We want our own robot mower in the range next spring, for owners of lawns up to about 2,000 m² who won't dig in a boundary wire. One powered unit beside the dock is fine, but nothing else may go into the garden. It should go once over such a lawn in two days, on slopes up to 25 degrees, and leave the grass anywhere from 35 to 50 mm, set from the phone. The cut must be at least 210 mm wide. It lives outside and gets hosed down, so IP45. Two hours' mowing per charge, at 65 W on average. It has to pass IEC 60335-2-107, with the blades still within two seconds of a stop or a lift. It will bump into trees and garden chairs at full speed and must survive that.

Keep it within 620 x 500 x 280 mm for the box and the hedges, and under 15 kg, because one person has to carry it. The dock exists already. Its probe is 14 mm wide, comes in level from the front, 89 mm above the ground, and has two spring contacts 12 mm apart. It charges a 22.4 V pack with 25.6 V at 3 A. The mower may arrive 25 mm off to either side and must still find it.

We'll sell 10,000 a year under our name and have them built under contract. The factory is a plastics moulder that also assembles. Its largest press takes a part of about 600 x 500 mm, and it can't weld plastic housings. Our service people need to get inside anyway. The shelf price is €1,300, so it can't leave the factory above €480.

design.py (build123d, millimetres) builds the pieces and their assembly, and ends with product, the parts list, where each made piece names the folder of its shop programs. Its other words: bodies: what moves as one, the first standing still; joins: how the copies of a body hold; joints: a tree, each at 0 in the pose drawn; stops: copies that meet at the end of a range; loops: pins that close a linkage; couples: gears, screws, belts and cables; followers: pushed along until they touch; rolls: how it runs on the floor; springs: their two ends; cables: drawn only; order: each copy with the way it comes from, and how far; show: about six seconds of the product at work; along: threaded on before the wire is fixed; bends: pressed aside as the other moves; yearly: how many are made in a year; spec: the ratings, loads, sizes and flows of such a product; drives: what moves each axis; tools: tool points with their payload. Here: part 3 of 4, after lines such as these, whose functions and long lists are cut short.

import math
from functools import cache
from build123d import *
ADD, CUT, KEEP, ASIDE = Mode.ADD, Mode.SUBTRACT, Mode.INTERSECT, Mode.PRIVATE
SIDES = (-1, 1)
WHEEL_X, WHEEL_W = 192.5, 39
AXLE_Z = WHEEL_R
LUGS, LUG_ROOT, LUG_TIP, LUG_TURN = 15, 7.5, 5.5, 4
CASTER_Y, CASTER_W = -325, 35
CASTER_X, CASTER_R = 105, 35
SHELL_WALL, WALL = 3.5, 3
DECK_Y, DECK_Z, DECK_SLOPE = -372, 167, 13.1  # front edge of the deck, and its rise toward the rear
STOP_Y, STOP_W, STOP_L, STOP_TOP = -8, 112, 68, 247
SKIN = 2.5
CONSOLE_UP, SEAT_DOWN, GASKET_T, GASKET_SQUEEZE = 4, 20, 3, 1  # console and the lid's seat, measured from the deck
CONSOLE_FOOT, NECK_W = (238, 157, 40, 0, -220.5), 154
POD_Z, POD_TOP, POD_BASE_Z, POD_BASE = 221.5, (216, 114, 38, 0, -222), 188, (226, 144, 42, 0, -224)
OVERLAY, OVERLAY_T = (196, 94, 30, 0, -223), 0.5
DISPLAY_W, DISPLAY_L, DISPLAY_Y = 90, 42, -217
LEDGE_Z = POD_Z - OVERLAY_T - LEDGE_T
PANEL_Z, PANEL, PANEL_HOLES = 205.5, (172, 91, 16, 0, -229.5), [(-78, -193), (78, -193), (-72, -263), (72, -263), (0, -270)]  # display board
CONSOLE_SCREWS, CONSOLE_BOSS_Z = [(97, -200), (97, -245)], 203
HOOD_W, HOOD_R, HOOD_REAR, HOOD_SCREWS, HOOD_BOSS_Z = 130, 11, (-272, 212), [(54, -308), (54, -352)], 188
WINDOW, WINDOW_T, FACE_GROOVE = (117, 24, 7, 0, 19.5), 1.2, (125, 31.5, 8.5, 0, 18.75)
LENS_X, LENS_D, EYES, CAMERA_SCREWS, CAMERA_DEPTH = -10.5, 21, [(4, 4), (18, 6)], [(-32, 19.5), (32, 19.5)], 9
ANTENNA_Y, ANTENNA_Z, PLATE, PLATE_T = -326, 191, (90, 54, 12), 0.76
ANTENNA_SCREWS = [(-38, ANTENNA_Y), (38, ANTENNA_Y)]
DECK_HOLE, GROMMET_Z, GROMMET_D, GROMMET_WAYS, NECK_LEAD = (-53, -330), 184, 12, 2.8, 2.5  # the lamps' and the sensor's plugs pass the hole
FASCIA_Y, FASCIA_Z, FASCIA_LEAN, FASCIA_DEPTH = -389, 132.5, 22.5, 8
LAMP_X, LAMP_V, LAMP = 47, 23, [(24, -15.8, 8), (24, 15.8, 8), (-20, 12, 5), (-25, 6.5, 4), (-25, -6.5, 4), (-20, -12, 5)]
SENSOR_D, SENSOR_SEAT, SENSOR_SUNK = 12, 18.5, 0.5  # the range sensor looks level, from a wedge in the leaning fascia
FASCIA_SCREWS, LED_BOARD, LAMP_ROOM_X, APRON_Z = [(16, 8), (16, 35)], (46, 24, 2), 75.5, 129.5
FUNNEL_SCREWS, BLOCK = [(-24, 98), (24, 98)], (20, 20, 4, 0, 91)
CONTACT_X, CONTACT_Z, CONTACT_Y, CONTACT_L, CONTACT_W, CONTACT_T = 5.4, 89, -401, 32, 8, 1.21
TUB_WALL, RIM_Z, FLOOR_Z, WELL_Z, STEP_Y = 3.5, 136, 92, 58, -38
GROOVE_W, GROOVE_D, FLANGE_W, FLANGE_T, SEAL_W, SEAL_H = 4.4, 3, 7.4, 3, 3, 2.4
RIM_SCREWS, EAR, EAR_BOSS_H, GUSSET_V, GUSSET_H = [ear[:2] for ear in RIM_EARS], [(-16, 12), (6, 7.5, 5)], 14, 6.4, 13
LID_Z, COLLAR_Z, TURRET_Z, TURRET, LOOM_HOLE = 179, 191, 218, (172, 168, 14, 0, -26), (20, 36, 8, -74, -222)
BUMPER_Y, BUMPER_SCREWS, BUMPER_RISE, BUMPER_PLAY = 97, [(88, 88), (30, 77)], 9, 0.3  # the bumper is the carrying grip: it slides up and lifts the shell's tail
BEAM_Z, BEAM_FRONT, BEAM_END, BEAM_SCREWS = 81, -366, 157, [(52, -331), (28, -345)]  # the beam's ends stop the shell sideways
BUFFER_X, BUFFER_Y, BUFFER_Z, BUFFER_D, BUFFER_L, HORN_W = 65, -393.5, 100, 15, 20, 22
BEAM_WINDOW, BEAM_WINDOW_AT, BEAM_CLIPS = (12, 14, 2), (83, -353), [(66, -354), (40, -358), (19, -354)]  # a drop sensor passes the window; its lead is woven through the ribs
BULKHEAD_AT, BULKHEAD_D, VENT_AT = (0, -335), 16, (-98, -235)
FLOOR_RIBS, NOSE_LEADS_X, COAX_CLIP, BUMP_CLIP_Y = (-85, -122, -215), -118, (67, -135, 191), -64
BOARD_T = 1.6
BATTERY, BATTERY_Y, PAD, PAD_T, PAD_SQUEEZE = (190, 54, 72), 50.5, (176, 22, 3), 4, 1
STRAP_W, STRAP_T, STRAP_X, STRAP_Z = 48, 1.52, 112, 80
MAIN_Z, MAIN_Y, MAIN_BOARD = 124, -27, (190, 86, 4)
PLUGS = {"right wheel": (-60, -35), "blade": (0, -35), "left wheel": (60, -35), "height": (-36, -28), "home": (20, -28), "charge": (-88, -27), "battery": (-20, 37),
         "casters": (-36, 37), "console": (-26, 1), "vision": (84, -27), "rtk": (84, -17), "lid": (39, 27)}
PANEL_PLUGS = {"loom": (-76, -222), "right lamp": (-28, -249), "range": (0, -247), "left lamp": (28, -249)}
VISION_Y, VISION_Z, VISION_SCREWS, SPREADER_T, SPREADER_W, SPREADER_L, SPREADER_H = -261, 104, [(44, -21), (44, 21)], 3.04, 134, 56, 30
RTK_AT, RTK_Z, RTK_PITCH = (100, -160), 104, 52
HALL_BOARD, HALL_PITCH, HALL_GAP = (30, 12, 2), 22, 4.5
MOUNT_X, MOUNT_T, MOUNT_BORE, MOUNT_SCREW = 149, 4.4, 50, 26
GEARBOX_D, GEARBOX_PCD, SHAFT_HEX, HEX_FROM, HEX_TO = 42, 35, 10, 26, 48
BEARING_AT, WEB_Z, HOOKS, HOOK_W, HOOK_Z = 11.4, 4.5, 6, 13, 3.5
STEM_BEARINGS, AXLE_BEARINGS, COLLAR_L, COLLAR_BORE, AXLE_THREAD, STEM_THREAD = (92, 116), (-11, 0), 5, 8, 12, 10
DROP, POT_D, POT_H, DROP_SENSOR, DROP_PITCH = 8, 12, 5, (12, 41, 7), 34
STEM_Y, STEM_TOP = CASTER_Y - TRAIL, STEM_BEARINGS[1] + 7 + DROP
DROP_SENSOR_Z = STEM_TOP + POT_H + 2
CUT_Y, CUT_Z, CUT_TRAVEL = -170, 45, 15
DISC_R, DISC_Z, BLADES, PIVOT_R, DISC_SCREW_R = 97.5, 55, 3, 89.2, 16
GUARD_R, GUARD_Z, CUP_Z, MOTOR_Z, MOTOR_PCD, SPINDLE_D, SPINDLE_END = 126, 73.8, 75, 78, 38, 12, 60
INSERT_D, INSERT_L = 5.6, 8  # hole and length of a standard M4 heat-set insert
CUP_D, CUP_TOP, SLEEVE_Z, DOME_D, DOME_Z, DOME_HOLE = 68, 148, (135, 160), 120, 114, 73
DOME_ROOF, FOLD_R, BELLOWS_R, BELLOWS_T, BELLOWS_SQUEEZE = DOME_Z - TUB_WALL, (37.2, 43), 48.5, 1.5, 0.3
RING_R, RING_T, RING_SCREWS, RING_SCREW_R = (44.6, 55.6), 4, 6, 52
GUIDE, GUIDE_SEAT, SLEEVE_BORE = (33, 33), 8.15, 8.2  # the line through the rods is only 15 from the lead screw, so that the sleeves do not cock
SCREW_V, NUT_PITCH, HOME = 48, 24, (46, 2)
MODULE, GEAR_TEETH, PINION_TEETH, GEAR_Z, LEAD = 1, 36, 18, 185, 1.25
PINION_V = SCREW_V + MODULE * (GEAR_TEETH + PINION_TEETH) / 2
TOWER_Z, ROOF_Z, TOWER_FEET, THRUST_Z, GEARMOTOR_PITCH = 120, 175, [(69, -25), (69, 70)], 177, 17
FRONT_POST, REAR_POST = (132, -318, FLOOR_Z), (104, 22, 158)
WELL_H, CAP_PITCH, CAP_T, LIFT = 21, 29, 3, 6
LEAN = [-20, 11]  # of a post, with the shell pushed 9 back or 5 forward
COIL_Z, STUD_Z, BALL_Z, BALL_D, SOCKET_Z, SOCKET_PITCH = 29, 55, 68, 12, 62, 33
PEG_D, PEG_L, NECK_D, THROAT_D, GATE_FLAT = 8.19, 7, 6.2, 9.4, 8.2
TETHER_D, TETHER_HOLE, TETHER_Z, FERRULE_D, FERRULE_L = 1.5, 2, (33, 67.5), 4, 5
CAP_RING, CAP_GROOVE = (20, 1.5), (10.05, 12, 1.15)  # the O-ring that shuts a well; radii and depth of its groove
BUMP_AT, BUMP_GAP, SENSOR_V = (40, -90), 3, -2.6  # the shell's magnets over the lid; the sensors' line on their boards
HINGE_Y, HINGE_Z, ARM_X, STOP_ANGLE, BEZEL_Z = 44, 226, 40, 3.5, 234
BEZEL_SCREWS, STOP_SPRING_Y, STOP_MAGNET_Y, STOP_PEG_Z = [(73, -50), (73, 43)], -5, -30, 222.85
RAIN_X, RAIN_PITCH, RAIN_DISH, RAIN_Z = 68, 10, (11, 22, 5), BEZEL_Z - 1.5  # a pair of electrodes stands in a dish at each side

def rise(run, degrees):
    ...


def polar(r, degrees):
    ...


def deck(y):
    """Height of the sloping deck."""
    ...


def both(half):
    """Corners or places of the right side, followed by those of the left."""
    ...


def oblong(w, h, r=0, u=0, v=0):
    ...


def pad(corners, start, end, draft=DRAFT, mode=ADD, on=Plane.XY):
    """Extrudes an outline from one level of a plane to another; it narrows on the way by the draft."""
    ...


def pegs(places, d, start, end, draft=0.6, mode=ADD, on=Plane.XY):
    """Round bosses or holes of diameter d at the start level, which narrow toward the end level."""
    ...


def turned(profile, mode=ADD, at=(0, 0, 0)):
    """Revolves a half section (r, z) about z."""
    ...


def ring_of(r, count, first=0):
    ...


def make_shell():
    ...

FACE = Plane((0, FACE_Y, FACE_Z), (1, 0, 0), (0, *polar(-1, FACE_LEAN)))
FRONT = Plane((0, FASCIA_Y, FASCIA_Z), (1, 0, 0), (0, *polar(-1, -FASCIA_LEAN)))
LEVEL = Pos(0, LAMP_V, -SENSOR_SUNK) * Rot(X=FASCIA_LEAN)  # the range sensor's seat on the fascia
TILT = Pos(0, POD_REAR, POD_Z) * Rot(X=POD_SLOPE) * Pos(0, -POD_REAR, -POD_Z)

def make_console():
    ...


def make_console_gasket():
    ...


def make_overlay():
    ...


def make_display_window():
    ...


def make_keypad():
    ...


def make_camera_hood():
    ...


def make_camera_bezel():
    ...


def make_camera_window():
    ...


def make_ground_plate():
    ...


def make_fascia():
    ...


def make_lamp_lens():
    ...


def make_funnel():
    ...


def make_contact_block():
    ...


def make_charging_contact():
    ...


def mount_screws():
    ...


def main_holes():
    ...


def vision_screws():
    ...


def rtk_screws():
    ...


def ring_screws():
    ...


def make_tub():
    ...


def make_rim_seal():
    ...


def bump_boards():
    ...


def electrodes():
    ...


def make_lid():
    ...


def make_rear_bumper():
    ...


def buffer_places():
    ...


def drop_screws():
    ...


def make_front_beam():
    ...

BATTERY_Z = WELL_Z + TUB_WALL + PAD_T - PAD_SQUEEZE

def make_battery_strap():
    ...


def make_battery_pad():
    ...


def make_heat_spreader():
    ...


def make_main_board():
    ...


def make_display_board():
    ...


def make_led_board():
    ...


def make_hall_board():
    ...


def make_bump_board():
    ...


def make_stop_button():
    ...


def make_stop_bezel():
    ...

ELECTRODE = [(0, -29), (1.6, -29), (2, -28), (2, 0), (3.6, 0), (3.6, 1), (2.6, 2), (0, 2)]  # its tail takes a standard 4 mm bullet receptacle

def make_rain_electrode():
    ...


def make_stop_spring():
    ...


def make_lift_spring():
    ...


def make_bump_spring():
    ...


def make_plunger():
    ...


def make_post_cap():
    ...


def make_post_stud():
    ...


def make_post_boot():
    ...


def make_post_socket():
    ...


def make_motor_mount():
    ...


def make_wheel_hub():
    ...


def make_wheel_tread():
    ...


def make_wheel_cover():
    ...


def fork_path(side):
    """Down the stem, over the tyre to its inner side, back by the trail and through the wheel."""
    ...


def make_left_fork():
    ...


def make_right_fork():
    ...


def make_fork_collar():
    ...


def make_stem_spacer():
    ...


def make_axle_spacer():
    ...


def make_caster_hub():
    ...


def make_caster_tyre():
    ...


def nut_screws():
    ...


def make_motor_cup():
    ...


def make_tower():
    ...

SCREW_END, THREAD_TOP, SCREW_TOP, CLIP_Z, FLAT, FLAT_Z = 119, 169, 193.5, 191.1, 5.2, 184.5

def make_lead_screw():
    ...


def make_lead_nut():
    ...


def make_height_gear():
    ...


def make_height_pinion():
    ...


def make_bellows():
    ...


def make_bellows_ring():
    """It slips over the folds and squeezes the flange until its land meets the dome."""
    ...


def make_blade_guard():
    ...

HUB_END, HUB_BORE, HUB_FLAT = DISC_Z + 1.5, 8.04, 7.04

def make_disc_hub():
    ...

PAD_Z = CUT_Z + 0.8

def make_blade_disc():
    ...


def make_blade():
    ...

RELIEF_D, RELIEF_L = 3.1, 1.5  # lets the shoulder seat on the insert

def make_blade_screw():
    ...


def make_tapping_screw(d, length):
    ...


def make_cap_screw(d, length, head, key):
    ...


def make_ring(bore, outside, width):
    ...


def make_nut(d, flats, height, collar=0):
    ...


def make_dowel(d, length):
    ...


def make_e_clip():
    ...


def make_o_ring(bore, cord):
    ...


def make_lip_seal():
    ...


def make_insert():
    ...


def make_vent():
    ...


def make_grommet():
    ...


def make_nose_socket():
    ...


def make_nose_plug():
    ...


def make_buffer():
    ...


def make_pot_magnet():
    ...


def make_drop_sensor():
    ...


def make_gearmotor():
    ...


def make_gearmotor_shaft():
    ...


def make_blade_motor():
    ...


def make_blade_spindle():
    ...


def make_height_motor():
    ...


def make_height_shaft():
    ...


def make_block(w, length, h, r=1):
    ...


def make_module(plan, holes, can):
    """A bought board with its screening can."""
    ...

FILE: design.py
def make_camera():
    v, barrel = WINDOW[4], LENS_D / 2 - 0.2
    with BuildPart() as camera:
        pad(oblong(72, 18, 2, 0, v), -CAMERA_DEPTH - BOARD_T, -CAMERA_DEPTH, 0)
        turned([(0, -CAMERA_DEPTH), (barrel, -CAMERA_DEPTH), (barrel, -0.1), (7.8, -0.1), (7.4, -0.5), (6.2, -0.5), (5.6, -1.2), (3.6, -1.2), (2, -0.5), (0, -0.3)], at=(LENS_X, v, 0))
        for x, d in EYES:
            pegs([(x, v)], d - 1, -CAMERA_DEPTH, -1, 0)
        pegs(CAMERA_SCREWS, 2.4, -CAMERA_DEPTH, -CAMERA_DEPTH - BOARD_T, 0, CUT)
    return camera.part


def make_range_sensor():
    with BuildPart() as sensor:
        turned([(0, -14), (SENSOR_D / 2, -14), (SENSOR_D / 2, 0), (7.8, 0), (7.6, 1.4), (6, 1.4), (5.2, 0.4), (3, 1.2), (0, 1.5)])
    return sensor.part


# ---------------------------------------------------------------- places

UP, DOWN, NOSE, TAIL = (0, 0, 1), (0, 0, -1), (0, -1, 0), (0, 1, 0)
HANDS = ("right", "left")  # the mower's own; its right side lies toward -x
POSTS = [(s * x, y, z) for x, y, z in (FRONT_POST, REAR_POST) for s in SIDES]
CUTTER = Pos(0, CUT_Y, 0)
BEARING_608, BEARING_6801, BEARING_626 = (8, 12.5, 13.1, 22, 7), (12, 14.9, 15.4, 21, 5), (6, 10.2, 10.8, 19, 6)


def facing(point, way):
    return Plane(point, z_dir=way).location


def on_axle(side, x):
    return Plane((side * x, 0, AXLE_Z), (0, 0, -1), (side, 0, 0)).location


def on_caster(side, u):
    return Plane((side * (CASTER_X + u), CASTER_Y, CASTER_R), (0, 0, -1), (side, 0, 0)).location


def on_stem(side, z):
    return Pos(side * CASTER_X, STEM_Y, z)


def on_blade(k, z):
    return CUTTER * Rot(Z=360 / BLADES * k) * Pos(PIVOT_R, 0, z)


def rings(bore, inner, outer, outside, width):
    return make_ring(bore, inner, width), make_ring(outer, outside, width)


def under_wall(x, y, z):
    return Pos(x, y, z - WALL - HALL_GAP - BOARD_T)


def hall_places():
    """Hall boards inside the lid under the two rear wells, under the stop button and on the tower; their sensors face the magnets."""
    return [*(under_wall(*p) for p in [*POSTS[2:], (0, STOP_MAGNET_Y, TURRET_Z)]), CUTTER * Pos(*HOME, ROOF_Z + WALL + HALL_GAP + BOARD_T) * Rot(Z=90) * Rot(X=180)]


if __name__ == "__main__":
    tap4, tap3, tap3_short, tap2 = make_tapping_screw(4, 14), make_tapping_screw(2.9, 9.5), make_tapping_screw(2.9, 8), make_tapping_screw(2.2, 6.5)
    m3, m4, m4_short, m4_long, m6 = make_cap_screw(3, 8, 5.5, 2.5), make_cap_screw(4, 10, 7, 3), make_cap_screw(4, 8, 7, 3), make_cap_screw(4, 12, 7, 3), make_cap_screw(6, 16, 10, 5)
    (inner_608, outer_608), (inner_6801, outer_6801), (inner_626, outer_626) = rings(*BEARING_608), rings(*BEARING_6801), rings(*BEARING_626)
    magnet, lock_nut, foam, hall = make_ring(0, 6, 3), make_nut(8, 13, 6.8, 2.4), make_battery_pad(), make_hall_board()
    mount, gearmotor, wheel_shaft, o_ring = make_motor_mount(), make_gearmotor(), make_gearmotor_shaft(), make_o_ring(52, 2)
    hub, tread, cover = make_wheel_hub(), make_wheel_tread(), make_wheel_cover()
    caster_hub, caster_tyre, collar, blade, blade_screw = make_caster_hub(), make_caster_tyre(), make_fork_collar(), make_blade(), make_blade_screw()
    plunger, cap, stud, boot, socket = make_plunger(), make_post_cap(), make_post_stud(), make_post_boot(), make_post_socket()
    lift_spring, bump_spring, lens, led_board = make_lift_spring(), make_bump_spring(), make_lamp_lens(), make_led_board()
    contact, electrode, guide_rod, radio = make_charging_contact(), make_rain_electrode(), make_dowel(8, 70), make_block(14, 70, 0.6)
    lamps = [FRONT.location * Pos(s * LAMP_X, LAMP_V) * Rot(Z=90 - 90 * s) for s in SIDES]
    ferrule, bumper_washer, bumper_seat = make_ring(TETHER_D, FERRULE_D, FERRULE_L), make_ring(4.3, 14, 1), BUMPER_Y + WALL + BUMPER_PLAY
    caster_bearings = [p for s in SIDES for p in (*[on_stem(s, z) for z in STEM_BEARINGS], *[on_caster(s, u) for u in AXLE_BEARINGS])]
    bump_places, bump_board, flip = [under_wall(*p, TURRET_Z) for p in bump_boards()], make_bump_board(), Rot(X=180)
    assembly = Compound(children=[
        Pos() * make_tub(),  # Tub-1
        Pos() * make_lid(),  # Lid-1

        Pos(Z=RIM_Z - GROOVE_D) * make_rim_seal(),  # Rim seal-1
        *[Pos(x, y, RIM_Z + FLANGE_T) * tap4 for x, y in both(RIM_SCREWS)],  # Rim screw
        Pos(*VENT_AT, FLOOR_Z + TUB_WALL) * make_vent(),  # Vent-1
        Pos(*BULKHEAD_AT, FLOOR_Z + TUB_WALL) * make_nose_socket(),  # Nose socket-1
        Pos(*BULKHEAD_AT, FLOOR_Z - 4) * make_nut(BULKHEAD_D, 20, 4),  # Nose socket nut-1
        Pos(*BULKHEAD_AT, FLOOR_Z + TUB_WALL) * make_nose_plug(),  # Nose plug-1
        Pos() * make_rear_bumper(),  # Rear bumper-1
        *[facing((x, bumper_seat, z), TAIL) * bumper_washer for x, z in both(BUMPER_SCREWS)],  # Bumper washer
        *[facing((x, bumper_seat + 1, z), TAIL) * tap4 for x, z in both(BUMPER_SCREWS)],  # Bumper screw
        Pos() * make_shell(),  # Shell-1
        *[Pos(*p) * socket for p in POSTS],  # Post socket
        *[Pos(*p) * Pos(0, s * SOCKET_PITCH / 2, SOCKET_Z) * flip * tap3 for p in POSTS for s in SIDES],  # Socket screw
        *[Pos(*p) * plunger for p in POSTS],  # Plunger
        *[Pos(*p) * magnet for p in POSTS[2:]],  # Post magnet
        *[Pos(*p, TURRET_Z + BUMP_GAP) * magnet for p in both([BUMP_AT])],  # Bump magnet
        *[Pos(*p) * Pos(Z=4) * lift_spring for p in POSTS],  # Lift spring
        *[Pos(*p) * cap for p in POSTS],  # Post cap
        *[Pos(*p) * Pos(Z=WELL_H + CAP_GROOVE[2] / 2) * make_o_ring(*CAP_RING) for p in POSTS],  # Cap O-ring
        *[Pos(*p) * Pos(0, s * CAP_PITCH / 2, WELL_H + CAP_T) * tap3 for p in POSTS for s in SIDES],  # Cap screw
        *[Pos(*p) * Pos(Z=COIL_Z) * bump_spring for p in POSTS],  # Bump spring
        *[Pos(*p) * stud for p in POSTS],  # Post stud
        *[Pos(*p) * Pos(Z=z) * ferrule for p in POSTS for z in (TETHER_Z[0] - FERRULE_L, TETHER_Z[1])],  # Ferrule
        *[Pos(*p) * boot for p in POSTS],  # Post boot
        *[p * hall for p in hall_places()],  # Hall board
        *[p * Pos(X=s * HALL_PITCH / 2) * flip * tap2 for p in hall_places() for s in SIDES],  # Hall screw
        *[p * bump_board for p in bump_places],  # Bump board
        *[p * Pos(X=s * HALL_PITCH / 2) * flip * tap2 for p in bump_places for s in SIDES],  # Bump screw
        *[on_axle(s, MOUNT_X) * mount for s in SIDES],  # Motor mount
        *[on_axle(s, MOUNT_X + 0.55) * o_ring for s in SIDES],  # Mount O-ring
        *[on_axle(s, MOUNT_X + MOUNT_T) * Pos(u, v - AXLE_Z) * tap4 for s in SIDES for u, v in mount_screws()],  # Mount screw
        *[on_axle(s, MOUNT_X) * gearmotor for s in SIDES],  # Wheel gearmotor
        *[on_axle(s, MOUNT_X) * wheel_shaft for s in SIDES],  # Wheel shaft
        *[on_axle(s, MOUNT_X + MOUNT_T) * Pos(*p) * m4 for s in SIDES for p in ring_of(GEARBOX_PCD / 2, 4)],  # Gearbox screw
        *[on_axle(s, MOUNT_X + 0.4) * Pos(*p) * make_o_ring(4, 1) for s in SIDES for p in ring_of(GEARBOX_PCD / 2, 4)],  # Gearbox O-ring
        *[on_axle(s, MOUNT_X + BEARING_AT) * outer_6801 for s in SIDES],  # Wheel bearing outer
        *[on_axle(s, MOUNT_X + BEARING_AT) * inner_6801 for s in SIDES],  # Wheel bearing inner
        *[on_axle(s, MOUNT_X + BEARING_AT + 5) * make_lip_seal() for s in SIDES],  # Lip seal
        *[on_axle(s, WHEEL_X) * hub for s in SIDES],  # Wheel hub
        *[on_axle(s, WHEEL_X) * Rot(Z=LUG_TURN) * tread for s in SIDES],  # Wheel tread
        *[on_axle(s, WHEEL_X) * cover for s in SIDES],  # Wheel cover
        *[on_axle(s, WHEEL_X + WEB_Z + WALL) * make_ring(6.4, 12, 1.6) for s in SIDES],  # Wheel washer
        *[on_axle(s, WHEEL_X + WEB_Z + WALL + 1.6) * m6 for s in SIDES],  # Wheel screw
        Pos() * make_front_beam(),  # Front beam-1
        *[Pos(x, y, FLOOR_Z - WALL) * flip * tap4 for x, y in both(BEAM_SCREWS)],  # Beam screw
        *[facing((x, BUFFER_Y, z), NOSE) * make_buffer() for x, z in buffer_places()],  # Buffer
        *[facing((x, BUFFER_Y + WALL, z), TAIL) * make_nut(4, 7, 3.2, 1.8) for x, z in buffer_places()],  # Buffer nut
        on_stem(-1, 0) * make_right_fork(),  # Right fork-1
        on_stem(1, 0) * make_left_fork(),  # Left fork-1
        *[p * collar for s in SIDES for p in (on_stem(s, STEM_BEARINGS[0] - COLLAR_L), on_caster(s, AXLE_BEARINGS[0] - COLLAR_L))],  # Fork collar
        *[on_caster(s, AXLE_BEARINGS[1] + 7) * lock_nut for s in SIDES],  # Fork nut
        *[on_stem(s, STEM_TOP) * make_pot_magnet() for s in SIDES],  # Stem magnet
        *[on_stem(s, DROP_SENSOR_Z) * make_drop_sensor() for s in SIDES],  # Drop sensor
        *[Pos(*p, DROP_SENSOR_Z + 2.5) * tap3 for p in drop_screws()],  # Drop sensor screw
        *[on_stem(s, STEM_BEARINGS[0] + 7) * make_stem_spacer() for s in SIDES],  # Stem spacer
        *[on_caster(s, AXLE_BEARINGS[0] + 7) * make_axle_spacer() for s in SIDES],  # Axle spacer
        *[p * outer_608 for p in caster_bearings],  # Caster bearing outer
        *[p * inner_608 for p in caster_bearings],  # Caster bearing inner
        *[on_caster(s, 0) * caster_hub for s in SIDES],  # Caster hub
        *[on_caster(s, 0) * caster_tyre for s in SIDES],  # Caster tyre
        Pos() * make_funnel(),  # Funnel-1
        Pos() * make_contact_block(),  # Contact block-1
        *[Plane((s * CONTACT_X - CONTACT_T / 2, CONTACT_Y, CONTACT_Z), TAIL, (1, 0, 0)).location * contact for s in SIDES],  # Charging contact
        *[facing((x, BEAM_FRONT + WALL, z), TAIL) * tap4 for x, z in FUNNEL_SCREWS],  # Funnel screw
        *[CUTTER * Pos(*p, DOME_Z) * guide_rod for p in both([GUIDE])],  # Guide rod
        CUTTER * make_tower(),  # Tower-1
        *[CUTTER * Pos(*p, TOWER_Z + WALL) * tap4 for p in both(TOWER_FEET)],  # Tower screw
        CUTTER * Pos(0, SCREW_V, THRUST_Z) * outer_626,  # Screw bearing outer-1
        CUTTER * Pos(0, SCREW_V, THRUST_Z) * inner_626,  # Screw bearing inner-1
        CUTTER * Pos(Y=SCREW_V) * make_lead_screw(),  # Lead screw-1
        CUTTER * Pos(Y=SCREW_V) * make_height_gear(),  # Height gear-1
        CUTTER * Pos(0, SCREW_V, CLIP_Z) * make_e_clip(),  # Gear clip-1
        CUTTER * Pos(0, PINION_V, ROOF_Z) * make_height_motor(),  # Height motor-1
        CUTTER * Pos(0, PINION_V, ROOF_Z) * make_height_shaft(),  # Height shaft-1
        CUTTER * Pos(Y=PINION_V) * make_height_pinion(),  # Height pinion-1
        *[CUTTER * Pos(s * GEARMOTOR_PITCH / 2, PINION_V, ROOF_Z + WALL) * m3 for s in SIDES],  # Height motor screw
        CUTTER * make_motor_cup(),  # Motor cup-1
        CUTTER * Pos(Y=SCREW_V) * make_lead_nut(),  # Lead nut-1
        *[CUTTER * Pos(*p, CUP_TOP + 3) * tap3 for p in nut_screws()],  # Nut screw
        CUTTER * Pos(*HOME, SLEEVE_Z[1] - 4) * magnet,  # Home magnet-1
        CUTTER * Pos(Z=MOTOR_Z - 0.575) * make_o_ring(46, 1.5),  # Motor O-ring-1
        CUTTER * Pos(Z=MOTOR_Z) * make_blade_motor(),  # Blade motor-1
        CUTTER * Pos(Z=MOTOR_Z) * make_blade_spindle(),  # Blade spindle-1
        CUTTER * make_bellows(),  # Bellows-1
        CUTTER * make_bellows_ring(),  # Bellows ring-1
        *[CUTTER * Pos(*p, DOME_ROOF - RING_T) * flip * tap3 for p in ring_screws()],  # Ring screw
        CUTTER * make_blade_guard(),  # Blade guard-1
        *[CUTTER * Pos(*p, GUARD_Z - SKIN) * flip * m4_long for p in ring_of(MOTOR_PCD / 2, 4, 45)],  # Guard screw
        CUTTER * make_disc_hub(),  # Disc hub-1
        CUTTER * Pos(Z=HUB_END - 1.6) * make_ring(4.3, 12, 1.6),  # Hub washer-1
        CUTTER * Pos(Z=HUB_END - 1.6) * flip * m4_long,  # Hub screw-1
        CUTTER * make_blade_disc(),  # Blade disc-1
        *[CUTTER * Pos(*p, DISC_Z) * flip * m4_short for p in ring_of(DISC_SCREW_R, 3, 60)],  # Disc screw
        *[on_blade(k, PAD_Z) * flip * make_insert() for k in range(BLADES)],  # Blade insert
        *[on_blade(k, CUT_Z) * blade for k in range(BLADES)],  # Blade
        *[on_blade(k, PAD_Z) * blade_screw for k in range(BLADES)],  # Blade screw
        Pos(0, BATTERY_Y, BATTERY_Z) * make_block(*BATTERY, 6),  # Battery-1
        *[Pos(0, BATTERY_Y + v, z) * foam for v, z in ((-13, WELL_Z + TUB_WALL), (13, WELL_Z + TUB_WALL), *[(v, BATTERY_Z + BATTERY[2]) for v in (-12, 12)])],  # Battery pad
        Pos(0, BATTERY_Y, STRAP_Z) * make_battery_strap(),  # Battery strap-1
        *[Pos(s * STRAP_X, BATTERY_Y, STRAP_Z + STRAP_T) * tap4 for s in SIDES],  # Strap screw
        Pos(0, MAIN_Y, MAIN_Z) * make_main_board(),  # Main board-1
        *[Pos(*p, MAIN_Z + BOARD_T) * tap3 for p in main_holes()],  # Main board screw
        Pos(0, VISION_Y, VISION_Z) * make_heat_spreader(),  # Heat spreader-1
        Pos(0, VISION_Y, VISION_Z + SPREADER_T) * make_module(oblong(98, 52, 3), both(VISION_SCREWS), (74, 44, 12)),  # Vision computer-1
        *[Pos(*p, VISION_Z + SPREADER_T + BOARD_T) * make_tapping_screw(2.9, 13) for p in vision_screws()],  # Vision screw
        Pos(*RTK_AT, RTK_Z) * make_module(oblong(36, RTK_PITCH + 8, 2), ring_of(RTK_PITCH / 2, 2, 90), (28, 38, 7)),  # RTK receiver-1
        *[Pos(*p, RTK_Z + BOARD_T) * tap3_short for p in rtk_screws()],  # RTK screw
        *[Pos(s * 55, 10, TURRET_Z - WALL - 0.6) * radio for s in SIDES],  # Radio antenna
        Pos() * make_stop_button(),  # Stop button-1
        Pos(0, STOP_MAGNET_Y, STOP_PEG_Z) * magnet,  # Stop magnet-1
        Pos(0, STOP_SPRING_Y, TURRET_Z) * make_stop_spring(),  # Stop spring-1
        Pos() * make_stop_bezel(),  # Stop bezel-1
        *[Pos(*p, TURRET_Z + 2) * tap3 for p in both(BEZEL_SCREWS)],  # Bezel screw
        *[Pos(*p, RAIN_Z) * electrode for p in electrodes()],  # Rain electrode
        Pos() * make_console(),  # Console-1
        Pos(0, CONSOLE_FOOT[4], deck(CONSOLE_FOOT[4]) - SEAT_DOWN) * Rot(X=DECK_SLOPE) * make_console_gasket(),  # Console gasket-1
        *[Pos(*p, CONSOLE_BOSS_Z - WALL) * flip * tap4 for p in both(CONSOLE_SCREWS)],  # Console screw
        TILT * Pos(Z=POD_Z - OVERLAY_T) * make_overlay(),  # Overlay-1
        TILT * Pos(0, DISPLAY_Y, LEDGE_Z) * make_display_window(),  # Display window-1
        Pos() * make_keypad(),  # Keypad-1
        Pos(Z=PANEL_Z) * make_display_board(),  # Display board-1
        Pos(0, DISPLAY_Y, PANEL_Z + BOARD_T) * make_block(DISPLAY_W + 2, DISPLAY_L + 2, 5),  # Display-1
        *[Pos(*p, PANEL_Z) * flip * tap3_short for p in PANEL_HOLES],  # Display screw
        Pos(*DECK_HOLE, GROMMET_Z) * make_grommet(),  # Grommet-1
        Pos() * make_camera_hood(),  # Camera hood-1
        *[Pos(*p, HOOD_BOSS_Z - 1.3) * make_ring(2.9, 7, 1) for p in both(HOOD_SCREWS)],  # Hood washer
        *[Pos(*p, HOOD_BOSS_Z - 1.3) * flip * tap3 for p in both(HOOD_SCREWS)],  # Hood screw
        FACE.location * make_camera_bezel(),  # Camera bezel-1
        FACE.location * make_camera_window(),  # Camera window-1
        FACE.location * make_camera(),  # Camera-1
        *[FACE.location * Pos(*p, -CAMERA_DEPTH - BOARD_T) * flip * tap2 for p in CAMERA_SCREWS],  # Camera screw
        Pos(0, ANTENNA_Y, ANTENNA_Z) * make_ground_plate(),  # Ground plate-1
        Pos(0, ANTENNA_Y, ANTENNA_Z + PLATE_T) * make_ring(0, 48, 10),  # GNSS antenna-1
        *[Pos(*p, ANTENNA_Z + PLATE_T) * tap3_short for p in ANTENNA_SCREWS],  # Antenna screw
        FRONT.location * make_fascia(),  # Fascia-1
        *[p * lens for p in lamps],  # Lamp lens
        *[p * Pos(Z=-FASCIA_DEPTH) * led_board for p in lamps],  # LED board
        FRONT.location * LEVEL * make_range_sensor(),  # Range sensor-1
        *[FRONT.location * Pos(*p, -FASCIA_DEPTH - SKIN) * flip * make_tapping_screw(2.2, 8) for p in both(FASCIA_SCREWS)],  # Fascia screw
    ])


# ---------------------------------------------------------------- product

def copies(name, *numbers):
    return [f"{name}-{n}" for n in numbers]


def first(name, count, start=1):
    return copies(name, *range(start, start + count))


def made(name, material, finish, **more):
    return {name: {"folder": name.lower().replace(" ", "_"), "material": material, "finish": finish, **more}}


def bought(names, what, finish=None, **more):
    return {name: {"bought": what, **({"finish": finish} if finish else {}), **more} for name in names.split(", ")}


def tapped(d, pitch, places, start, end, male=False):
    return [{"male": male, "d": d, "pitch": pitch, "from": [x, y, start], "to": [x, y, end]} for x, y in places]


def fork_threads(side):
    end = fork_path(side)[-1]
    return [*tapped(4, 0.7, [(0, 0)], STEM_TOP, STEM_TOP - STEM_THREAD), {"male": True, "d": 8, "pitch": 1.25, "from": end, "to": [end[0] - side * AXLE_THREAD, *end[1:]]}]


def put(names, way=None, travel=30, **more):
    return {"put": [names] if isinstance(names, str) else names, **({"from": list(way), "travel": travel} if way else {}), **more}


def group(name, *steps):
    return {"group": name, "steps": list(steps)}


def bearing(name, n):
    return [f"{name} bearing outer-{n}", f"{name} bearing inner-{n}"]


def hall_steps(n, way, kind="Hall"):
    return [put(f"{kind} board-{n}", way), put(first(f"{kind} screw", 2, 2 * n - 1), way)]


def post_steps(n):
    """The tether's upper ferrule is crimped with the spring pressed down, and then sinks into the ball."""
    sensed = n > 2
    return [group(f"post {n}", put(f"Plunger-{n}"), put(f"Lift spring-{n}", UP, 40), put(f"Post cap-{n}", UP, 40), put(f"Cap O-ring-{n}", DOWN, 40),
                  put(f"Bump spring-{n}", UP), put(f"Post stud-{n}", UP),
                  put(f"Ferrule-{2 * n - 1}", DOWN, 40), put(f"Ferrule-{2 * n}", UP), *[put(f"Post magnet-{n - 2}", DOWN)] * sensed, put(f"Post boot-{n}", UP, 55)),
            put(f"@post {n}", UP), put(first("Cap screw", 2, 2 * n - 1), UP), *hall_steps(n - 2, DOWN) * sensed]


def drive_steps(n, side):
    """The bearing is pressed into the bare mount by its outer ring. The shaft then slides in, and is bonded with medium-strength retaining compound; the seal follows."""
    out, inward = (side, 0, 0), (-side, 0, 0)
    return [group(f"drive {n}", put(f"Motor mount-{n}"), put(bearing("Wheel", n), out), put(first("Gearbox O-ring", 4, 4 * n - 3), inward), put([f"Wheel gearmotor-{n}", f"Wheel shaft-{n}"], inward, 60),
                  put(first("Gearbox screw", 4, 4 * n - 3), out), put(f"Lip seal-{n}", out, 40), put(f"Mount O-ring-{n}", inward, 145)),
            put(f"@drive {n}", out, 150), put(first("Mount screw", 4, 4 * n - 3), out)]


def caster_steps(n, side):
    out, inward, b = (side, 0, 0), (-side, 0, 0), 4 * n - 4
    return [put(bearing("Caster", b + 1), DOWN), put(f"Stem spacer-{n}", UP), put(bearing("Caster", b + 2), UP),
            group(f"caster {n}", put(f"{HANDS[n - 1].title()} fork-1"), put(f"Fork collar-{2 * n - 1}", UP, 55), put(f"Fork collar-{2 * n}", out, 40),
                  group(f"caster wheel {n}", put(f"Caster hub-{n}"), put(f"Caster tyre-{n}", out), put(bearing("Caster", b + 3), inward), put(f"Axle spacer-{n}", out),
                        put(bearing("Caster", b + 4), out)),
                  put(f"@caster wheel {n}", out, 40), put(f"Fork nut-{n}", out)),
            put(f"@caster {n}", DOWN, 55), put(f"Stem magnet-{n}", UP), put(f"Drop sensor-{n}", UP), put(first("Drop sensor screw", 2, 2 * n - 1), UP)]


def wheel_steps(n, side):
    out = (side, 0, 0)
    return [group(f"wheel {n}", put(f"Wheel hub-{n}"), put(f"Wheel tread-{n}", out, 45)), put(f"@wheel {n}", out, 45), put(f"Wheel washer-{n}", out), put(f"Wheel screw-{n}", out), put(f"Wheel cover-{n}", out)]


def hinge(name, on, at, axis, **more):
    return {"name": name, "type": "hinge", "on": on, "moves": name, "at": list(at), "axis": list(axis), **more}


def slide(name, on, moves, at, axis, travel, **more):
    return {"name": name, "type": "slide", "on": on, "moves": moves, "at": list(at), "axis": list(axis), "range": travel, **more}


def above(point, z):
    return [point[0], point[1], point[2] + z]


def cable(d, colour, *corners, start="chassis"):
    """A lead along corners, each rounded to four diameters where there is room; start is the body that its first run moves with."""
    points = [Vector(c) for c in corners]
    ways = [(b - a).normalized() for a, b in zip(points, points[1:])]
    backs = [0, *(rise(4 * d, a.get_angle(b) / 2) for a, b in zip(ways, ways[1:])), 0]
    through = []
    for k, way in enumerate(ways):
        a, b, length = *backs[k:k + 2], (points[k + 1] - points[k]).length
        stations = (a, length - b) if length > a + b + 1 else (length * a / (a + b),)
        through += [["chassis" if k else start, list(points[k] + way * s), list(way)] for s in stations]
    return {"d": d, "finish": f"{colour} plastic", "through": through}


def plug(name, z, du=0):
    """The last corner of a lead, at height z, and its end in a plug on the main board."""
    u, v = PLUGS[name]
    return [(u + du, MAIN_Y + v, h) for h in (z, MAIN_Z + BOARD_T)]


def from_nose(side):
    """From the nose socket back through the forks on the tub's floor."""
    (u, v), x, low = BULKHEAD_AT, NOSE_LEADS_X + 1.9 * side, FLOOR_Z + TUB_WALL + 9
    return [(u + 2.5 * side, v, low + 2), (u + 2.5 * side, v, 128), (x + 58, -306, 126), (x, -266, low), (x, -64, low), (x, -52, 150)]


def to_panel(name, k):
    """The k-th lead from under the console's deck, past the antenna and through the pod's wall to the display board."""
    u, v = polar(GROMMET_WAYS, 120 * k)
    x, y = DECK_HOLE[0] + u, DECK_HOLE[1] + v
    return [(x, y, 165), (x, y, 198), (3 * k - 16, -297 - k, 197), (3 * k - 15, -280, 197), (*PANEL_PLUGS[name], 192), (*PANEL_PLUGS[name], PANEL_Z)]


def harness():
    can, loom, sensor = VISION_Z + SPREADER_T + BOARD_T + 12, PANEL_PLUGS["loom"], (FRONT.location * LEVEL * Pos(Z=-14)).position
    outlet, (clip_x, clip_y, clip_z) = Vector(*BULKHEAD_AT, FLOOR_Z + TUB_WALL) + (0, -20, -27.5), COAX_CLIP
    rtk_can, lamp, over_hall = RTK_Z + BOARD_T + 7, FRONT.from_local_coords((LAMP_X, LAMP_V, -FASCIA_DEPTH)), -3 - HALL_GAP + 1.8
    leads = [
        cable(5, "red", (56, BATTERY_Y - BATTERY[1] / 2, 131), (56, 0, 141), (42, -2, 172), *plug("battery", 172)),
        cable(5, "black", (0, CUT_Y - 24, 151), (0, -248, 151), (78, -248, 146), (78, -66, 160), *plug("blade", 160), start="carrier"),
        cable(3.5, "grey", (0, CUT_Y + PINION_V, ROOF_Z - 62), (0, CUT_Y + PINION_V, 101), (-50, -84, 103), (-50, -74.5, 122), (-50, -74.5, 152), *plug("height", 152)),
        cable(3.5, "white", (HOME[0] + 4, CUT_Y + HOME[1], 180.7), (68, CUT_Y + HOME[1], 180.7), (68, -85, 178), *plug("home", 176)),
        cable(3.5, "white", (0, STOP_MAGNET_Y + 4, TURRET_Z + over_hall), (0, -8, TURRET_Z + over_hall), *plug("lid", 185)),
        cable(3.8, "red", *from_nose(-1), *plug("charge", 152)),
        cable(3.5, "white", *from_nose(1), (-100, -20, 156), *plug("casters", 156)),
        cable(5, "grey", (*loom, PANEL_Z), (*loom, 150), (loom[0], -110, 150), (-68, -45, 178), *plug("console", 178)),
        cable(3.5, "black", (25, -250, can), (25, -262, 140), (90, -262, 140), (90, -110, 142), *plug("vision", 150)),
        cable(3, "black", (RTK_AT[0], -150, rtk_can), (RTK_AT[0], -150, 142), (RTK_AT[0], -75, 146), *plug("rtk", 146)),
        cable(3, "blue", FACE.from_local_coords((26, WINDOW[4], -CAMERA_DEPTH - BOARD_T)), (31, -348, 198), (31, -308, 198), (12, -297, 197), (8, -278, 197), (-64, -258, 198), (-70, -232, 200),
              (-70, -232, 150), (-30, -255, 148), (-30, -255, can)),
        cable(1.8, "brown", (0, ANTENNA_Y + 24, 197), (0, -276, 195), (-76, -256, 197), (-77, -233, 199), (-77, -233, 155), (-60, -277, 147), (RTK_AT[0], -277, 147), (RTK_AT[0], -172, 140), (RTK_AT[0], -172, rtk_can)),
        cable(NECK_LEAD, "white", sensor, sensor + (0, 8, 0), (-8, -349, 165), *to_panel("range", 1)),
        cable(1.2, "grey", (-55, -20, TURRET_Z - WALL - 0.6), (-55, -20, 195), (-clip_x, clip_y + 25, clip_z), (-clip_x, clip_y - 10, clip_z), (-clip_x, -215, 168), (-20, -268, 150), (-20, -268, can)),
        cable(1.2, "grey", (55, -20, TURRET_Z - WALL - 0.6), (55, -20, 195), (clip_x, clip_y + 25, clip_z), (clip_x, clip_y - 10, clip_z), (92, -160, 170), (92, -160, rtk_can)),
    ]
    for hand, s in zip(HANDS, SIDES):
        (x, y, z), (u, v), (window_x, window_y), woven = REAR_POST, bump_boards()[1], BEAM_WINDOW_AT, FLOOR_Z - WALL - 2.8
        leads += [
            cable(5, "black", (s * 42, -20.4, 102), (s * 42, -48, 109), (s * 108, -48, 112), (s * 108, -48, 165), *plug(f"{hand} wheel", 165)),
            cable(2.2, ("black", "red")[s > 0], (s * (CONTACT_X + 1.7), CONTACT_Y + CONTACT_L - 3.2, CONTACT_Z - 1), (s * (CONTACT_X + 1.9), -368, 85.5), (s * 2, -368, 70), outlet + (s * 1.5, 0, 2)),
            cable(3, "white", (s * (CASTER_X - DROP_SENSOR[0] / 2), STEM_Y - 6, DROP_SENSOR_Z + 3.5), (s * window_x, window_y, DROP_SENSOR_Z + 3.5), (s * window_x, window_y, woven),
                  *[(s * (cx + k), cy, woven) for cx, cy in BEAM_CLIPS for k in (4, -4)], (s * 12, -358, 76), (s * 6, -368, 66), outlet + (s * 2, 0, -2)),
            cable(3.5, "white", (s * x, y + 4, z + over_hall), (s * x, y + 18, z + over_hall), (s * 78, y + 18, 160), (s * 62, 8, 166), *plug("lid", 166, 12 * s)),
            cable(3.5, "white", (s * u, v + 4, TURRET_Z + over_hall), (s * u, BUMP_CLIP_Y + 18, TURRET_Z + over_hall), (s * u, -30, 180), *plug("lid", 176, 4 * s)),
            cable(NECK_LEAD, "red", (s * LAMP_X, lamp.Y, lamp.Z), (s * LAMP_X, -365, 151.5), (s * 44, -354, 164), *to_panel(f"{hand} lamp", 1 + s)),
        ]
    leads += [cable(1.5, "yellow", (x, y, RAIN_Z + ELECTRODE[0][1]), (x, y, 190), *plug("lid", 190, 8 + (y - STOP_Y) / 5)) for x, y in electrodes()]
    return leads


def tethers():
    """A stainless wire rope through each post carries the mower when it is lifted by its shell."""
    ends = TETHER_Z[0] - FERRULE_L, COIL_Z + PEG_L, STUD_Z + 1, TETHER_Z[1] + FERRULE_L
    return [{"d": TETHER_D, "finish": "stainless steel", "through": [[f"post {n}" if z > STUD_Z else "plungers", above(post, z), list(UP)] for z in ends]} for n, post in enumerate(POSTS, 1)]


BLACK, SILVER, EACH_SIDE, FOUR = "black plastic", "#b4b5ba paint", list(enumerate(SIDES, 1)), range(1, 5)
OUT_OF_FACE, INTO_FACE, OUT_OF_FRONT, INTO_FRONT = (list(p.z_dir * s) for p in (FACE, FRONT) for s in (1, -1))

product = {
    "name": "Wire-free robotic lawn mower",
    "yearly": 10000,
    "pieces": {
        **made("Shell", "ASA", SILVER), **made("Tub", "PA6-GF30", BLACK), **made("Lid", "PA6-GF30", BLACK), **made("Rim seal", "silicone", "grey rubber"),
        **made("Rear bumper", "ASA", BLACK), **made("Front beam", "PA6-GF30", BLACK),
        **made("Console", "PC-ABS", BLACK), **made("Console gasket", "foam", "grey foam"), **made("Overlay", "PC", "#3a3b3f plastic"),
        **made("Display window", "PC", "clear"), **made("Keypad", "rubber CR", "black rubber"), **made("Camera hood", "PC-ABS", BLACK),
        **made("Camera bezel", "PC-ABS", BLACK), **made("Camera window", "PC", "#16181c plastic"), **made("Ground plate", "galvanised steel DX51D", "zinc steel"),
        **made("Fascia", "PC-ABS", BLACK), **made("Lamp lens", "PC", "#a9a9b0 plastic"),
        **made("Funnel", "PC-ABS", BLACK), **made("Contact block", "PC-ABS", "#4a4e55 plastic"), **made("Charging contact", "phosphor bronze", "nickel"),
        **made("Stop button", "ASA", "#c8402f plastic"), **made("Stop bezel", "ASA", SILVER), **made("Stop spring", "stainless steel 304", "stainless steel"),
        **made("Rain electrode", "stainless steel 304", "stainless steel"),
        **made("Plunger", "PA6", "white plastic"), **made("Post cap", "acetal (POM)", BLACK), **made("Post stud", "PA6", "white plastic"),
        **made("Post boot", "rubber EPDM", "black rubber"), **made("Post socket", "TPU", "black rubber"),
        **made("Lift spring", "stainless steel 304", "stainless steel"), **made("Bump spring", "stainless steel 304", "stainless steel"),
        **made("Motor mount", "PA6-GF30", BLACK), **made("Wheel hub", "PA6-GF30", BLACK), **made("Wheel tread", "TPE", "black rubber"), **made("Wheel cover", "ASA", BLACK),
        **made("Right fork", "stainless steel 304", "stainless steel", threads=fork_threads(-1)), **made("Left fork", "stainless steel 304", "stainless steel", threads=fork_threads(1)),
        **made("Stem spacer", "aluminium 6063-T6", "aluminium"), **made("Axle spacer", "aluminium 6063-T6", "aluminium"),
        **made("Fork collar", "stainless steel 304", "stainless steel"), **made("Caster hub", "PA6", BLACK), **made("Caster tyre", "TPU", "black rubber"),
        **made("Tower", "PA6-GF30", BLACK), **made("Motor cup", "PA6-GF30", "dark grey plastic"), **made("Bellows", "rubber EPDM", "black rubber"),
        **made("Bellows ring", "PA6-GF30", BLACK),
        **made("Lead screw", "stainless steel 303", "stainless steel", threads=tapped(8, LEAD, [(0, 0)], SCREW_END, THREAD_TOP, True)),
        **made("Lead nut", "acetal (POM)", "white plastic", threads=tapped(8, LEAD, [(0, 0)], CUP_TOP + 3, CUP_TOP - 11)),
        **made("Height gear", "acetal (POM)", "white plastic"), **made("Height pinion", "PA6", "white plastic"),

        **made("Blade guard", "PA6-GF30", BLACK), **made("Blade disc", "PA6-GF30", "dark grey plastic"),
        **made("Disc hub", "aluminium A380", "aluminium", threads=tapped(4, 0.7, ring_of(DISC_SCREW_R, 3, 60), DISC_Z + WALL, DISC_Z + WALL + 5.5)),
        **made("Blade", "stainless steel 420", "stainless steel"), **made("Blade screw", "bolt steel 23MnB4", "zinc steel", threads=tapped(4, 0.7, [(0, 0)], 7, RELIEF_L, True)),
        **made("Battery strap", "galvanised steel DX51D", "zinc steel"), **made("Battery pad", "foam", "grey foam"), **made("Heat spreader", "aluminium 5052-H32", "aluminium"),
        **made("Main board", "FR4", "green plastic"), **made("Display board", "FR4", "green plastic"), **made("LED board", "FR4", "white plastic"),
        **made("Hall board", "FR4", "green plastic"), **made("Bump board", "FR4", "green plastic"),
        **bought("Rim screw, Bumper screw, Mount screw, Beam screw, Funnel screw, Tower screw, Strap screw, Console screw", "TAPPING 4x14", "stainless steel"),
        **bought("Socket screw, Cap screw, Nut screw, Main board screw, Bezel screw, Hood screw, Ring screw, Drop sensor screw", "TAPPING 2.9x9.5", "stainless steel"),
        **bought("Vision screw", "TAPPING 2.9x13", "stainless steel"), **bought("Hood washer", "sealing washer 3 x 7 x 1", "black rubber", material="rubber EPDM", grams=0.04),
        **bought("RTK screw, Display screw, Antenna screw", "TAPPING 2.9x8", "stainless steel"),
        **bought("Hall screw, Bump screw, Camera screw", "TAPPING 2.2x6.5", "stainless steel"), **bought("Fascia screw", "TAPPING 2.2x8", "stainless steel"),
        **bought("Gearbox screw", "ISO4762 M4x10", "stainless steel"), **bought("Guard screw, Hub screw", "ISO4762 M4x12", "stainless steel"),
        **bought("Hub washer", "heavy washer 4.3 x 12 x 1.6, DIN 7349", "stainless steel", material="stainless steel 304", grams=1.2),
        **bought("Disc screw", "ISO4762 M4x8", "stainless steel"), **bought("Height motor screw", "ISO4762 M3x8", "stainless steel"),
        **bought("Wheel screw", "ISO4762 M6x16", "stainless steel"), **bought("Wheel washer", "ISO7089 M6", "stainless steel"), **bought("Fork nut", "ISO7040 M8", "stainless steel"),
        **bought("Blade insert", "heat-set insert M4 x 8, knurl 6.3, for a 5.6 hole", "brass", material="brass", grams=0.9, threads=tapped(4, 0.7, [(0, 0)], 0, -INSERT_L)),
        **bought("Bumper washer", "wide washer 4.3 x 14 x 1", "stainless steel", material="stainless steel 304", grams=1.1), **bought("Buffer nut", "ISO10511 M4", "stainless steel"),
        **bought("Buffer", "rubber buffer 15 x 20 with M4 x 10 stud, 55 Shore A", "black rubber", material="rubber EPDM", grams=6, threads=tapped(4, 0.7, [(0, 0)], 0, -10, True)),
        **bought("Ferrule", "crimped end stop 4 x 5 for wire rope 1.5", "stainless steel", material="stainless steel 304", grams=0.4),
        **bought("Stem magnet", "pot magnet 12 x 5 with M4 x 7 stud", "nickel", material="mild steel S235", grams=5, threads=tapped(4, 0.7, [(0, 0)], 0, -7, True)),
        **bought("Drop sensor", "potted Hall proximity switch with flange, IP67, 5 V 0.03 W, open collector, 25 mT", BLACK, grams=6),
        **bought("Gear clip", "DIN6799 4"), **bought("Guide rod", "ISO2338 8x70"),
        **bought("Mount O-ring", "ORING 52x2"), **bought("Gearbox O-ring", "ORING 4x1"), **bought("Motor O-ring", "ORING 46x1.5"), **bought("Cap O-ring", "ORING 20x1.5"),
        **bought("Post magnet, Bump magnet, Home magnet, Stop magnet", "MAGNET 6x3"),
        **bought("Nose socket", "M12 bulkhead socket, 8 poles of 2 A, IP67, M16x1.5 with face seal and leads", "nickel", material="brass", grams=18,
                 threads=[*tapped(BULKHEAD_D, 1.5, [(0, 0)], 0, -12, True), *tapped(12, 1, [(0, 0)], -12, -4)]),
        **bought("Nose socket nut", "lock nut M16x1.5", "nickel", material="brass", grams=5, threads=tapped(BULKHEAD_D, 1.5, [(0, 0)], 0, 4)),
        **bought("Nose plug", "M12 angled plug, 8 poles of 2 A, IP67, moulded on its leads", BLACK, grams=14, threads=tapped(12, 1, [(0, 0)], -5, -12, True)),
        **bought("Caster bearing outer", "BEARING 608-2RS", "steel", material="bearing steel 100Cr6", grams=10),
        **bought("Caster bearing inner", "BEARING 608-2RS", "steel", material="bearing steel 100Cr6", grams=3),
        **bought("Wheel bearing outer, Wheel bearing inner", "BEARING 6801"),
        **bought("Screw bearing outer", "BEARING 626-2RS", "steel", material="bearing steel 100Cr6", grams=7),
        **bought("Screw bearing inner", "BEARING 626-2RS", "steel", material="bearing steel 100Cr6", grams=2),
        **bought("Lip seal", "rotary shaft lip seal 12 x 21 x 4", "black rubber", material="rubber NBR", grams=2),
        **bought("Vent", "vent plug 8 with PTFE membrane", "white plastic", material="PA6", grams=0.8),
        **bought("Grommet", "slit three-way cable grommet 12 for leads of 2.5", "black rubber", material="rubber EPDM", grams=1.2),
        **bought("Wheel gearmotor", WHEEL_DRIVE := "brushless planetary gear motor 42 mm, 24 V 35 W, 169:1, 4.5 Nm, 38 rpm, with Hall sensors and a holding brake of 0.04 Nm that closes without current", "steel", grams=890,
                 threads=tapped(4, 0.7, ring_of(GEARBOX_PCD / 2, 4), 0, -8)),
        **bought("Wheel shaft", WHEEL_DRIVE, "steel", grams=48, threads=tapped(6, 1, [(0, 0)], HEX_TO, HEX_TO - 16)),
        **bought("Blade motor", BLADE_DRIVE := "brushless motor 57 mm, 24 V 80 W, 3000 rpm, 0.25 Nm, sealed bearings, shaft 12 stepped to 8, with Hall sensors", "aluminium", grams=830,
                 threads=tapped(4, 0.7, ring_of(MOTOR_PCD / 2, 4, 45), 0, 8)),
        **bought("Blade spindle", BLADE_DRIVE, "steel", grams=52, threads=tapped(4, 0.7, [(0, 0)], SPINDLE_END - MOTOR_Z, SPINDLE_END - MOTOR_Z + 11)),
        **bought("Height motor", HEIGHT_DRIVE := "DC gear motor 25 mm, 24 V 4 W, 300 rpm, 0.06 Nm, with encoder", "steel", grams=95, threads=tapped(3, 0.5, ring_of(GEARMOTOR_PITCH / 2, 2), 0, -6)),
        **bought("Height shaft", HEIGHT_DRIVE, "steel", grams=2),
        **bought("Battery", "LiFePO4 battery pack 7S2P 22.4 V 7 Ah 157 Wh with protection board, fuse and thermistor", "blue plastic", grams=1400),
        **bought("Vision computer", "vision computer module with Wi-Fi, Bluetooth and 4G, 5 V 5 W", "aluminium", grams=85),
        **bought("RTK receiver", "RTK GNSS receiver module with base radio, 5 V 1 W", "aluminium", grams=25),
        **bought("GNSS antenna", "dual-band GNSS patch antenna 48 mm", "white plastic", grams=55), **bought("Radio antenna", "adhesive flexible-circuit antenna 70 x 14", BLACK, grams=2),
        **bought("Camera", "wide-angle camera module with light sensor and infrared lamp, 5 V 1 W", "#23262e plastic", grams=15),
        **bought("Range sensor", "sealed time-of-flight range sensor 12 mm, 5 V 0.2 W", BLACK, grams=5),
        **bought("Display", "graphic LCD module 192 x 64 with backlight, 3.3 V 0.3 W", "#c9cacd plastic", grams=38),
    },
    "bodies": {
        "chassis": ["Tub-1"],
        **{f"{HANDS[n - 1]} wheel": [f"Wheel {part}-{n}" for part in ("shaft", "bearing inner", "hub", "tread", "cover", "washer", "screw")] for n, _ in EACH_SIDE},
        **{f"{HANDS[n - 1]} swivel": [*first("Caster bearing inner", 2, 4 * n - 3), f"Stem spacer-{n}"] for n, _ in EACH_SIDE},
        **{f"{HANDS[n - 1]} fork": [f"{HANDS[n - 1].title()} fork-1", *first("Fork collar", 2, 2 * n - 1), f"Fork nut-{n}", f"Stem magnet-{n}", f"Axle spacer-{n}",
                                   *first("Caster bearing inner", 2, 4 * n - 1)] for n, _ in EACH_SIDE},
        **{f"{HANDS[n - 1]} caster": [f"Caster hub-{n}", f"Caster tyre-{n}", *first("Caster bearing outer", 2, 4 * n - 1)] for n, _ in EACH_SIDE},
        "carrier": ["Motor cup-1", "Lead nut-1", *first("Nut screw", 2), "Home magnet-1", "Motor O-ring-1", "Blade motor-1", "Blade guard-1", *first("Guard screw", 4)],
        "lead screw": ["Lead screw-1", "Screw bearing inner-1", "Height gear-1", "Gear clip-1"],
        "pinion": ["Height shaft-1", "Height pinion-1"],
        "disc": ["Blade spindle-1", "Disc hub-1", "Hub washer-1", "Hub screw-1", "Blade disc-1", *first("Disc screw", 3), *first("Blade insert", BLADES), *first("Blade screw", BLADES)],
        **{f"blade {n}": [f"Blade-{n}"] for n in range(1, BLADES + 1)},
        "plungers": [*first("Plunger", 4), *first("Post magnet", 2), *first("Bump spring", 4), *copies("Ferrule", 1, 3, 5, 7)],
        **{f"post {n}": [f"Post stud-{n}", f"Ferrule-{2 * n}"] for n in FOUR},
        "shell": ["Shell-1", *first("Post socket", 4), *first("Socket screw", 8), *first("Bump magnet", 2)],
        "stop": ["Stop button-1", "Stop magnet-1"],
        "grip": ["Rear bumper-1"],
    },
    # The stem magnets and the screws of gearboxes, wheels, guard, disc and blades have a locking patch on their threads, which is no join here
    "joins": [
        *[[f"{a}-{n}", f"{b}-{n}", how] for n, _ in EACH_SIDE for a, b, how in (
            ("Wheel tread", "Wheel hub", "overmould"), ("Wheel cover", "Wheel hub", "snap"), ("Caster tyre", "Caster hub", "overmould"),
            ("Wheel bearing outer", "Motor mount", "press"), ("Wheel bearing inner", "Wheel shaft", "glue"), ("Lip seal", "Motor mount", "press"))],
        *[[f"Post magnet-{n}", f"Plunger-{n + 2}", "glue"] for n, _ in EACH_SIDE],
        *[[f"Caster bearing outer-{4 * n - 4 + k}", "Front beam-1" if k < 3 else f"Caster hub-{n}", "press"] for n, _ in EACH_SIDE for k in FOUR],
        *[[collar, f"{HANDS[n - 1].title()} fork-1", "weld"] for n, _ in EACH_SIDE for collar in first("Fork collar", 2, 2 * n - 1)],
        *[[f"Bump spring-{n}", f"{end}-{n}", "press"] for n in FOUR for end in ("Plunger", "Post stud")],
        *[[f"{a}-{n}", b, how] for n, _ in EACH_SIDE for a, b, how in (
            ("Charging contact", "Contact block-1", "glue"), ("Radio antenna", "Lid-1", "glue"),
            ("Lamp lens", "Fascia-1", "glue"), ("LED board", "Console-1", "glue"), ("Bump magnet", "Shell-1", "glue"))],
        *[[pin, "Lid-1", "glue"] for pin in first("Rain electrode", 4)],
        *[[f"Battery pad-{n}", "Tub-1" if n < 3 else "Battery strap-1", "glue"] for n in FOUR],
        *[[insert, "Blade disc-1", "press"] for insert in first("Blade insert", BLADES)],  # the knurled inserts are melted in
        ["Screw bearing outer-1", "Tower-1", "glue"], ["Screw bearing inner-1", "Lead screw-1", "press"], ["Height pinion-1", "Height shaft-1", "glue"],
        ["Grommet-1", "Console-1", "press"],
        ["Home magnet-1", "Motor cup-1", "glue"], ["Stop magnet-1", "Stop button-1", "glue"], ["Vent-1", "Tub-1", "glue"], ["Console gasket-1", "Console-1", "glue"], ["Contact block-1", "Funnel-1", "glue"],
        ["Overlay-1", "Console-1", "glue"], ["Overlay-1", "Display window-1", "glue"], ["Keypad-1", "Console-1", "glue"], ["Display window-1", "Console-1", "glue"], ["Display-1", "Display board-1", "solder"], ["GNSS antenna-1", "Ground plate-1", "glue"],
        ["Camera bezel-1", "Camera hood-1", "glue"], ["Camera window-1", "Camera bezel-1", "glue"], ["Camera-1", "Camera window-1", "glue"], ["Range sensor-1", "Fascia-1", "glue"],
        *[[cover, "Console-1", "glue"] for cover in ("Camera hood-1", "Camera bezel-1", "Fascia-1")],  # beads of sealant
    ],
    "joints": [
        *[hinge(f"{HANDS[n - 1]} wheel", "chassis", (s * WHEEL_X, 0, AXLE_Z), (1, 0, 0)) for n, s in EACH_SIDE],
        *[hinge(f"{HANDS[n - 1]} swivel", "chassis", (s * CASTER_X, STEM_Y, STEM_BEARINGS[1]), UP) for n, s in EACH_SIDE],
        *[slide(f"{HANDS[n - 1]} drop", f"{HANDS[n - 1]} swivel", f"{HANDS[n - 1]} fork", (s * CASTER_X, STEM_Y, STEM_BEARINGS[1]), UP, [-DROP, 0], lifted=True, holds_by="load") for n, s in EACH_SIDE],
        *[hinge(f"{HANDS[n - 1]} caster", f"{HANDS[n - 1]} fork", (s * CASTER_X, CASTER_Y, CASTER_R), (1, 0, 0)) for n, s in EACH_SIDE],
        slide("height", "chassis", "carrier", (0, CUT_Y, CUP_TOP), UP, [-CUT_TRAVEL, CUT_TRAVEL]),
        hinge("lead screw", "chassis", (0, CUT_Y + SCREW_V, THRUST_Z), UP), hinge("pinion", "chassis", (0, CUT_Y + PINION_V, ROOF_Z), UP),
        hinge("disc", "carrier", (0, CUT_Y, MOTOR_Z), UP),
        *[hinge(f"blade {k + 1}", "disc", on_blade(k, CUT_Z).position, UP) for k in range(BLADES)],
        slide("lift", "chassis", "plungers", POSTS[0], UP, [0, LIFT]),
        *[hinge(f"post {n}", "plungers", above(post, (COIL_Z + STUD_Z) / 2), (1, 0, 0), flexes=f"Bump spring-{n}", range=LEAN) for n, post in enumerate(POSTS, 1)],
        hinge("shell", "post 1", above(POSTS[0], BALL_Z), (1, 0, 0), range=[-LEAN[1], -LEAN[0]]),
        hinge("stop", "chassis", (0, HINGE_Y, HINGE_Z), (1, 0, 0), range=[0, STOP_ANGLE]),
        slide("grip", "chassis", "grip", (0, BUMPER_Y, BUMPER_SCREWS[0][1]), UP, [0, BUMPER_RISE], holds_by="hand"),
    ],
    "stops": [
        {"joint": "height", "at": -CUT_TRAVEL, "between": ["Motor cup-1", "Tub-1"]}, {"joint": "height", "at": CUT_TRAVEL, "between": ["Motor cup-1", "Tower-1"]},
        {"joint": "lift", "at": 0, "between": ["Plunger-1", "Front beam-1"]}, {"joint": "lift", "at": LIFT, "between": ["Plunger-1", "Post cap-1"]},
        {"joint": "stop", "at": 0, "between": ["Stop button-1", "Stop bezel-1"]}, {"joint": "stop", "at": STOP_ANGLE, "between": ["Stop button-1", "Lid-1"]},
        *[{"joint": "grip", "at": at, "between": ["Rear bumper-1", "Tub-1"]} for at in (0, BUMPER_RISE)],
        *[{"joint": f"{HANDS[n - 1]} drop", "at": at, "between": [piece, f"Caster bearing inner-{4 * n - k}"]} for n, _ in EACH_SIDE
          for at, piece, k in ((0, f"Fork collar-{2 * n - 1}", 3), (-DROP, f"Stem magnet-{n}", 2))],
    ],
    "followers": [{"joint": "lift", "between": ["Shell-1", "Rear bumper-1"], "toward": -1}],
    "bends": [[buffer, "Shell-1"] for buffer in first("Buffer", 2)],
    "loops": [{"between": ["shell", f"post {n}"], "at": above(post, BALL_Z), "axis": [1, 0, 0], "type": "ball"} for n, post in enumerate(POSTS[1:], 2)],
    "couples": [
        {"follows": "lead screw", "drive": "height", "ratio": -360 / LEAD, "between": ["Lead screw-1", "Lead nut-1"]},
        {"follows": "pinion", "drive": "lead screw", "ratio": -GEAR_TEETH / PINION_TEETH, "between": ["Height pinion-1", "Height gear-1"]},
    ],
    "drives": [
        *[{"joint": f"{HANDS[n - 1]} wheel", "by": [f"Wheel gearmotor-{n}", f"Wheel shaft-{n}"], "rated": 4.5, "peak": 9, "speed": 228} for n, _ in EACH_SIDE],
        {"joint": "disc", "by": ["Blade motor-1", "Blade spindle-1"], "rated": 0.25, "peak": 0.5, "speed": 18000},
        {"joint": "height", "by": ["Height motor-1", "Height shaft-1"], "rated": 100, "peak": 200, "speed": 3.1},
    ],
    "tools": [{"on": "Blade disc-1", "at": [0, CUT_Y, CUT_Z], "payload_kg": 0}],
    "rolls": {"along": list(NOSE), "wheels": [[f"{HANDS[n - 1]} {joint}", f"{tyre}-{n}"] for n, _ in EACH_SIDE for joint, tyre in (("wheel", "Wheel tread"), ("caster", "Caster tyre"))]},
    "springs": [
        {"copy": "Stop spring-1", "from": ["chassis", [0, STOP_SPRING_Y, TURRET_Z]], "to": ["stop", [0, STOP_SPRING_Y, STOP_TOP - SKIN]]},
        {"copy": "Bellows-1", "from": ["carrier", [0, CUT_Y, GUARD_Z]], "to": ["chassis", [0, CUT_Y, DOME_ROOF]]},
        *[{"copy": f"{name}-{n}", "from": [a, above(post, low)], "to": [b, above(post, high)]} for n, post in enumerate(POSTS, 1) for name, a, low, b, high in (
            ("Lift spring", "plungers", 4, "chassis", WELL_H), ("Bump spring", "plungers", COIL_Z, f"post {n}", STUD_Z), ("Post boot", "chassis", WELL_H + CAP_T, f"post {n}", STUD_Z + 3))],
    ],
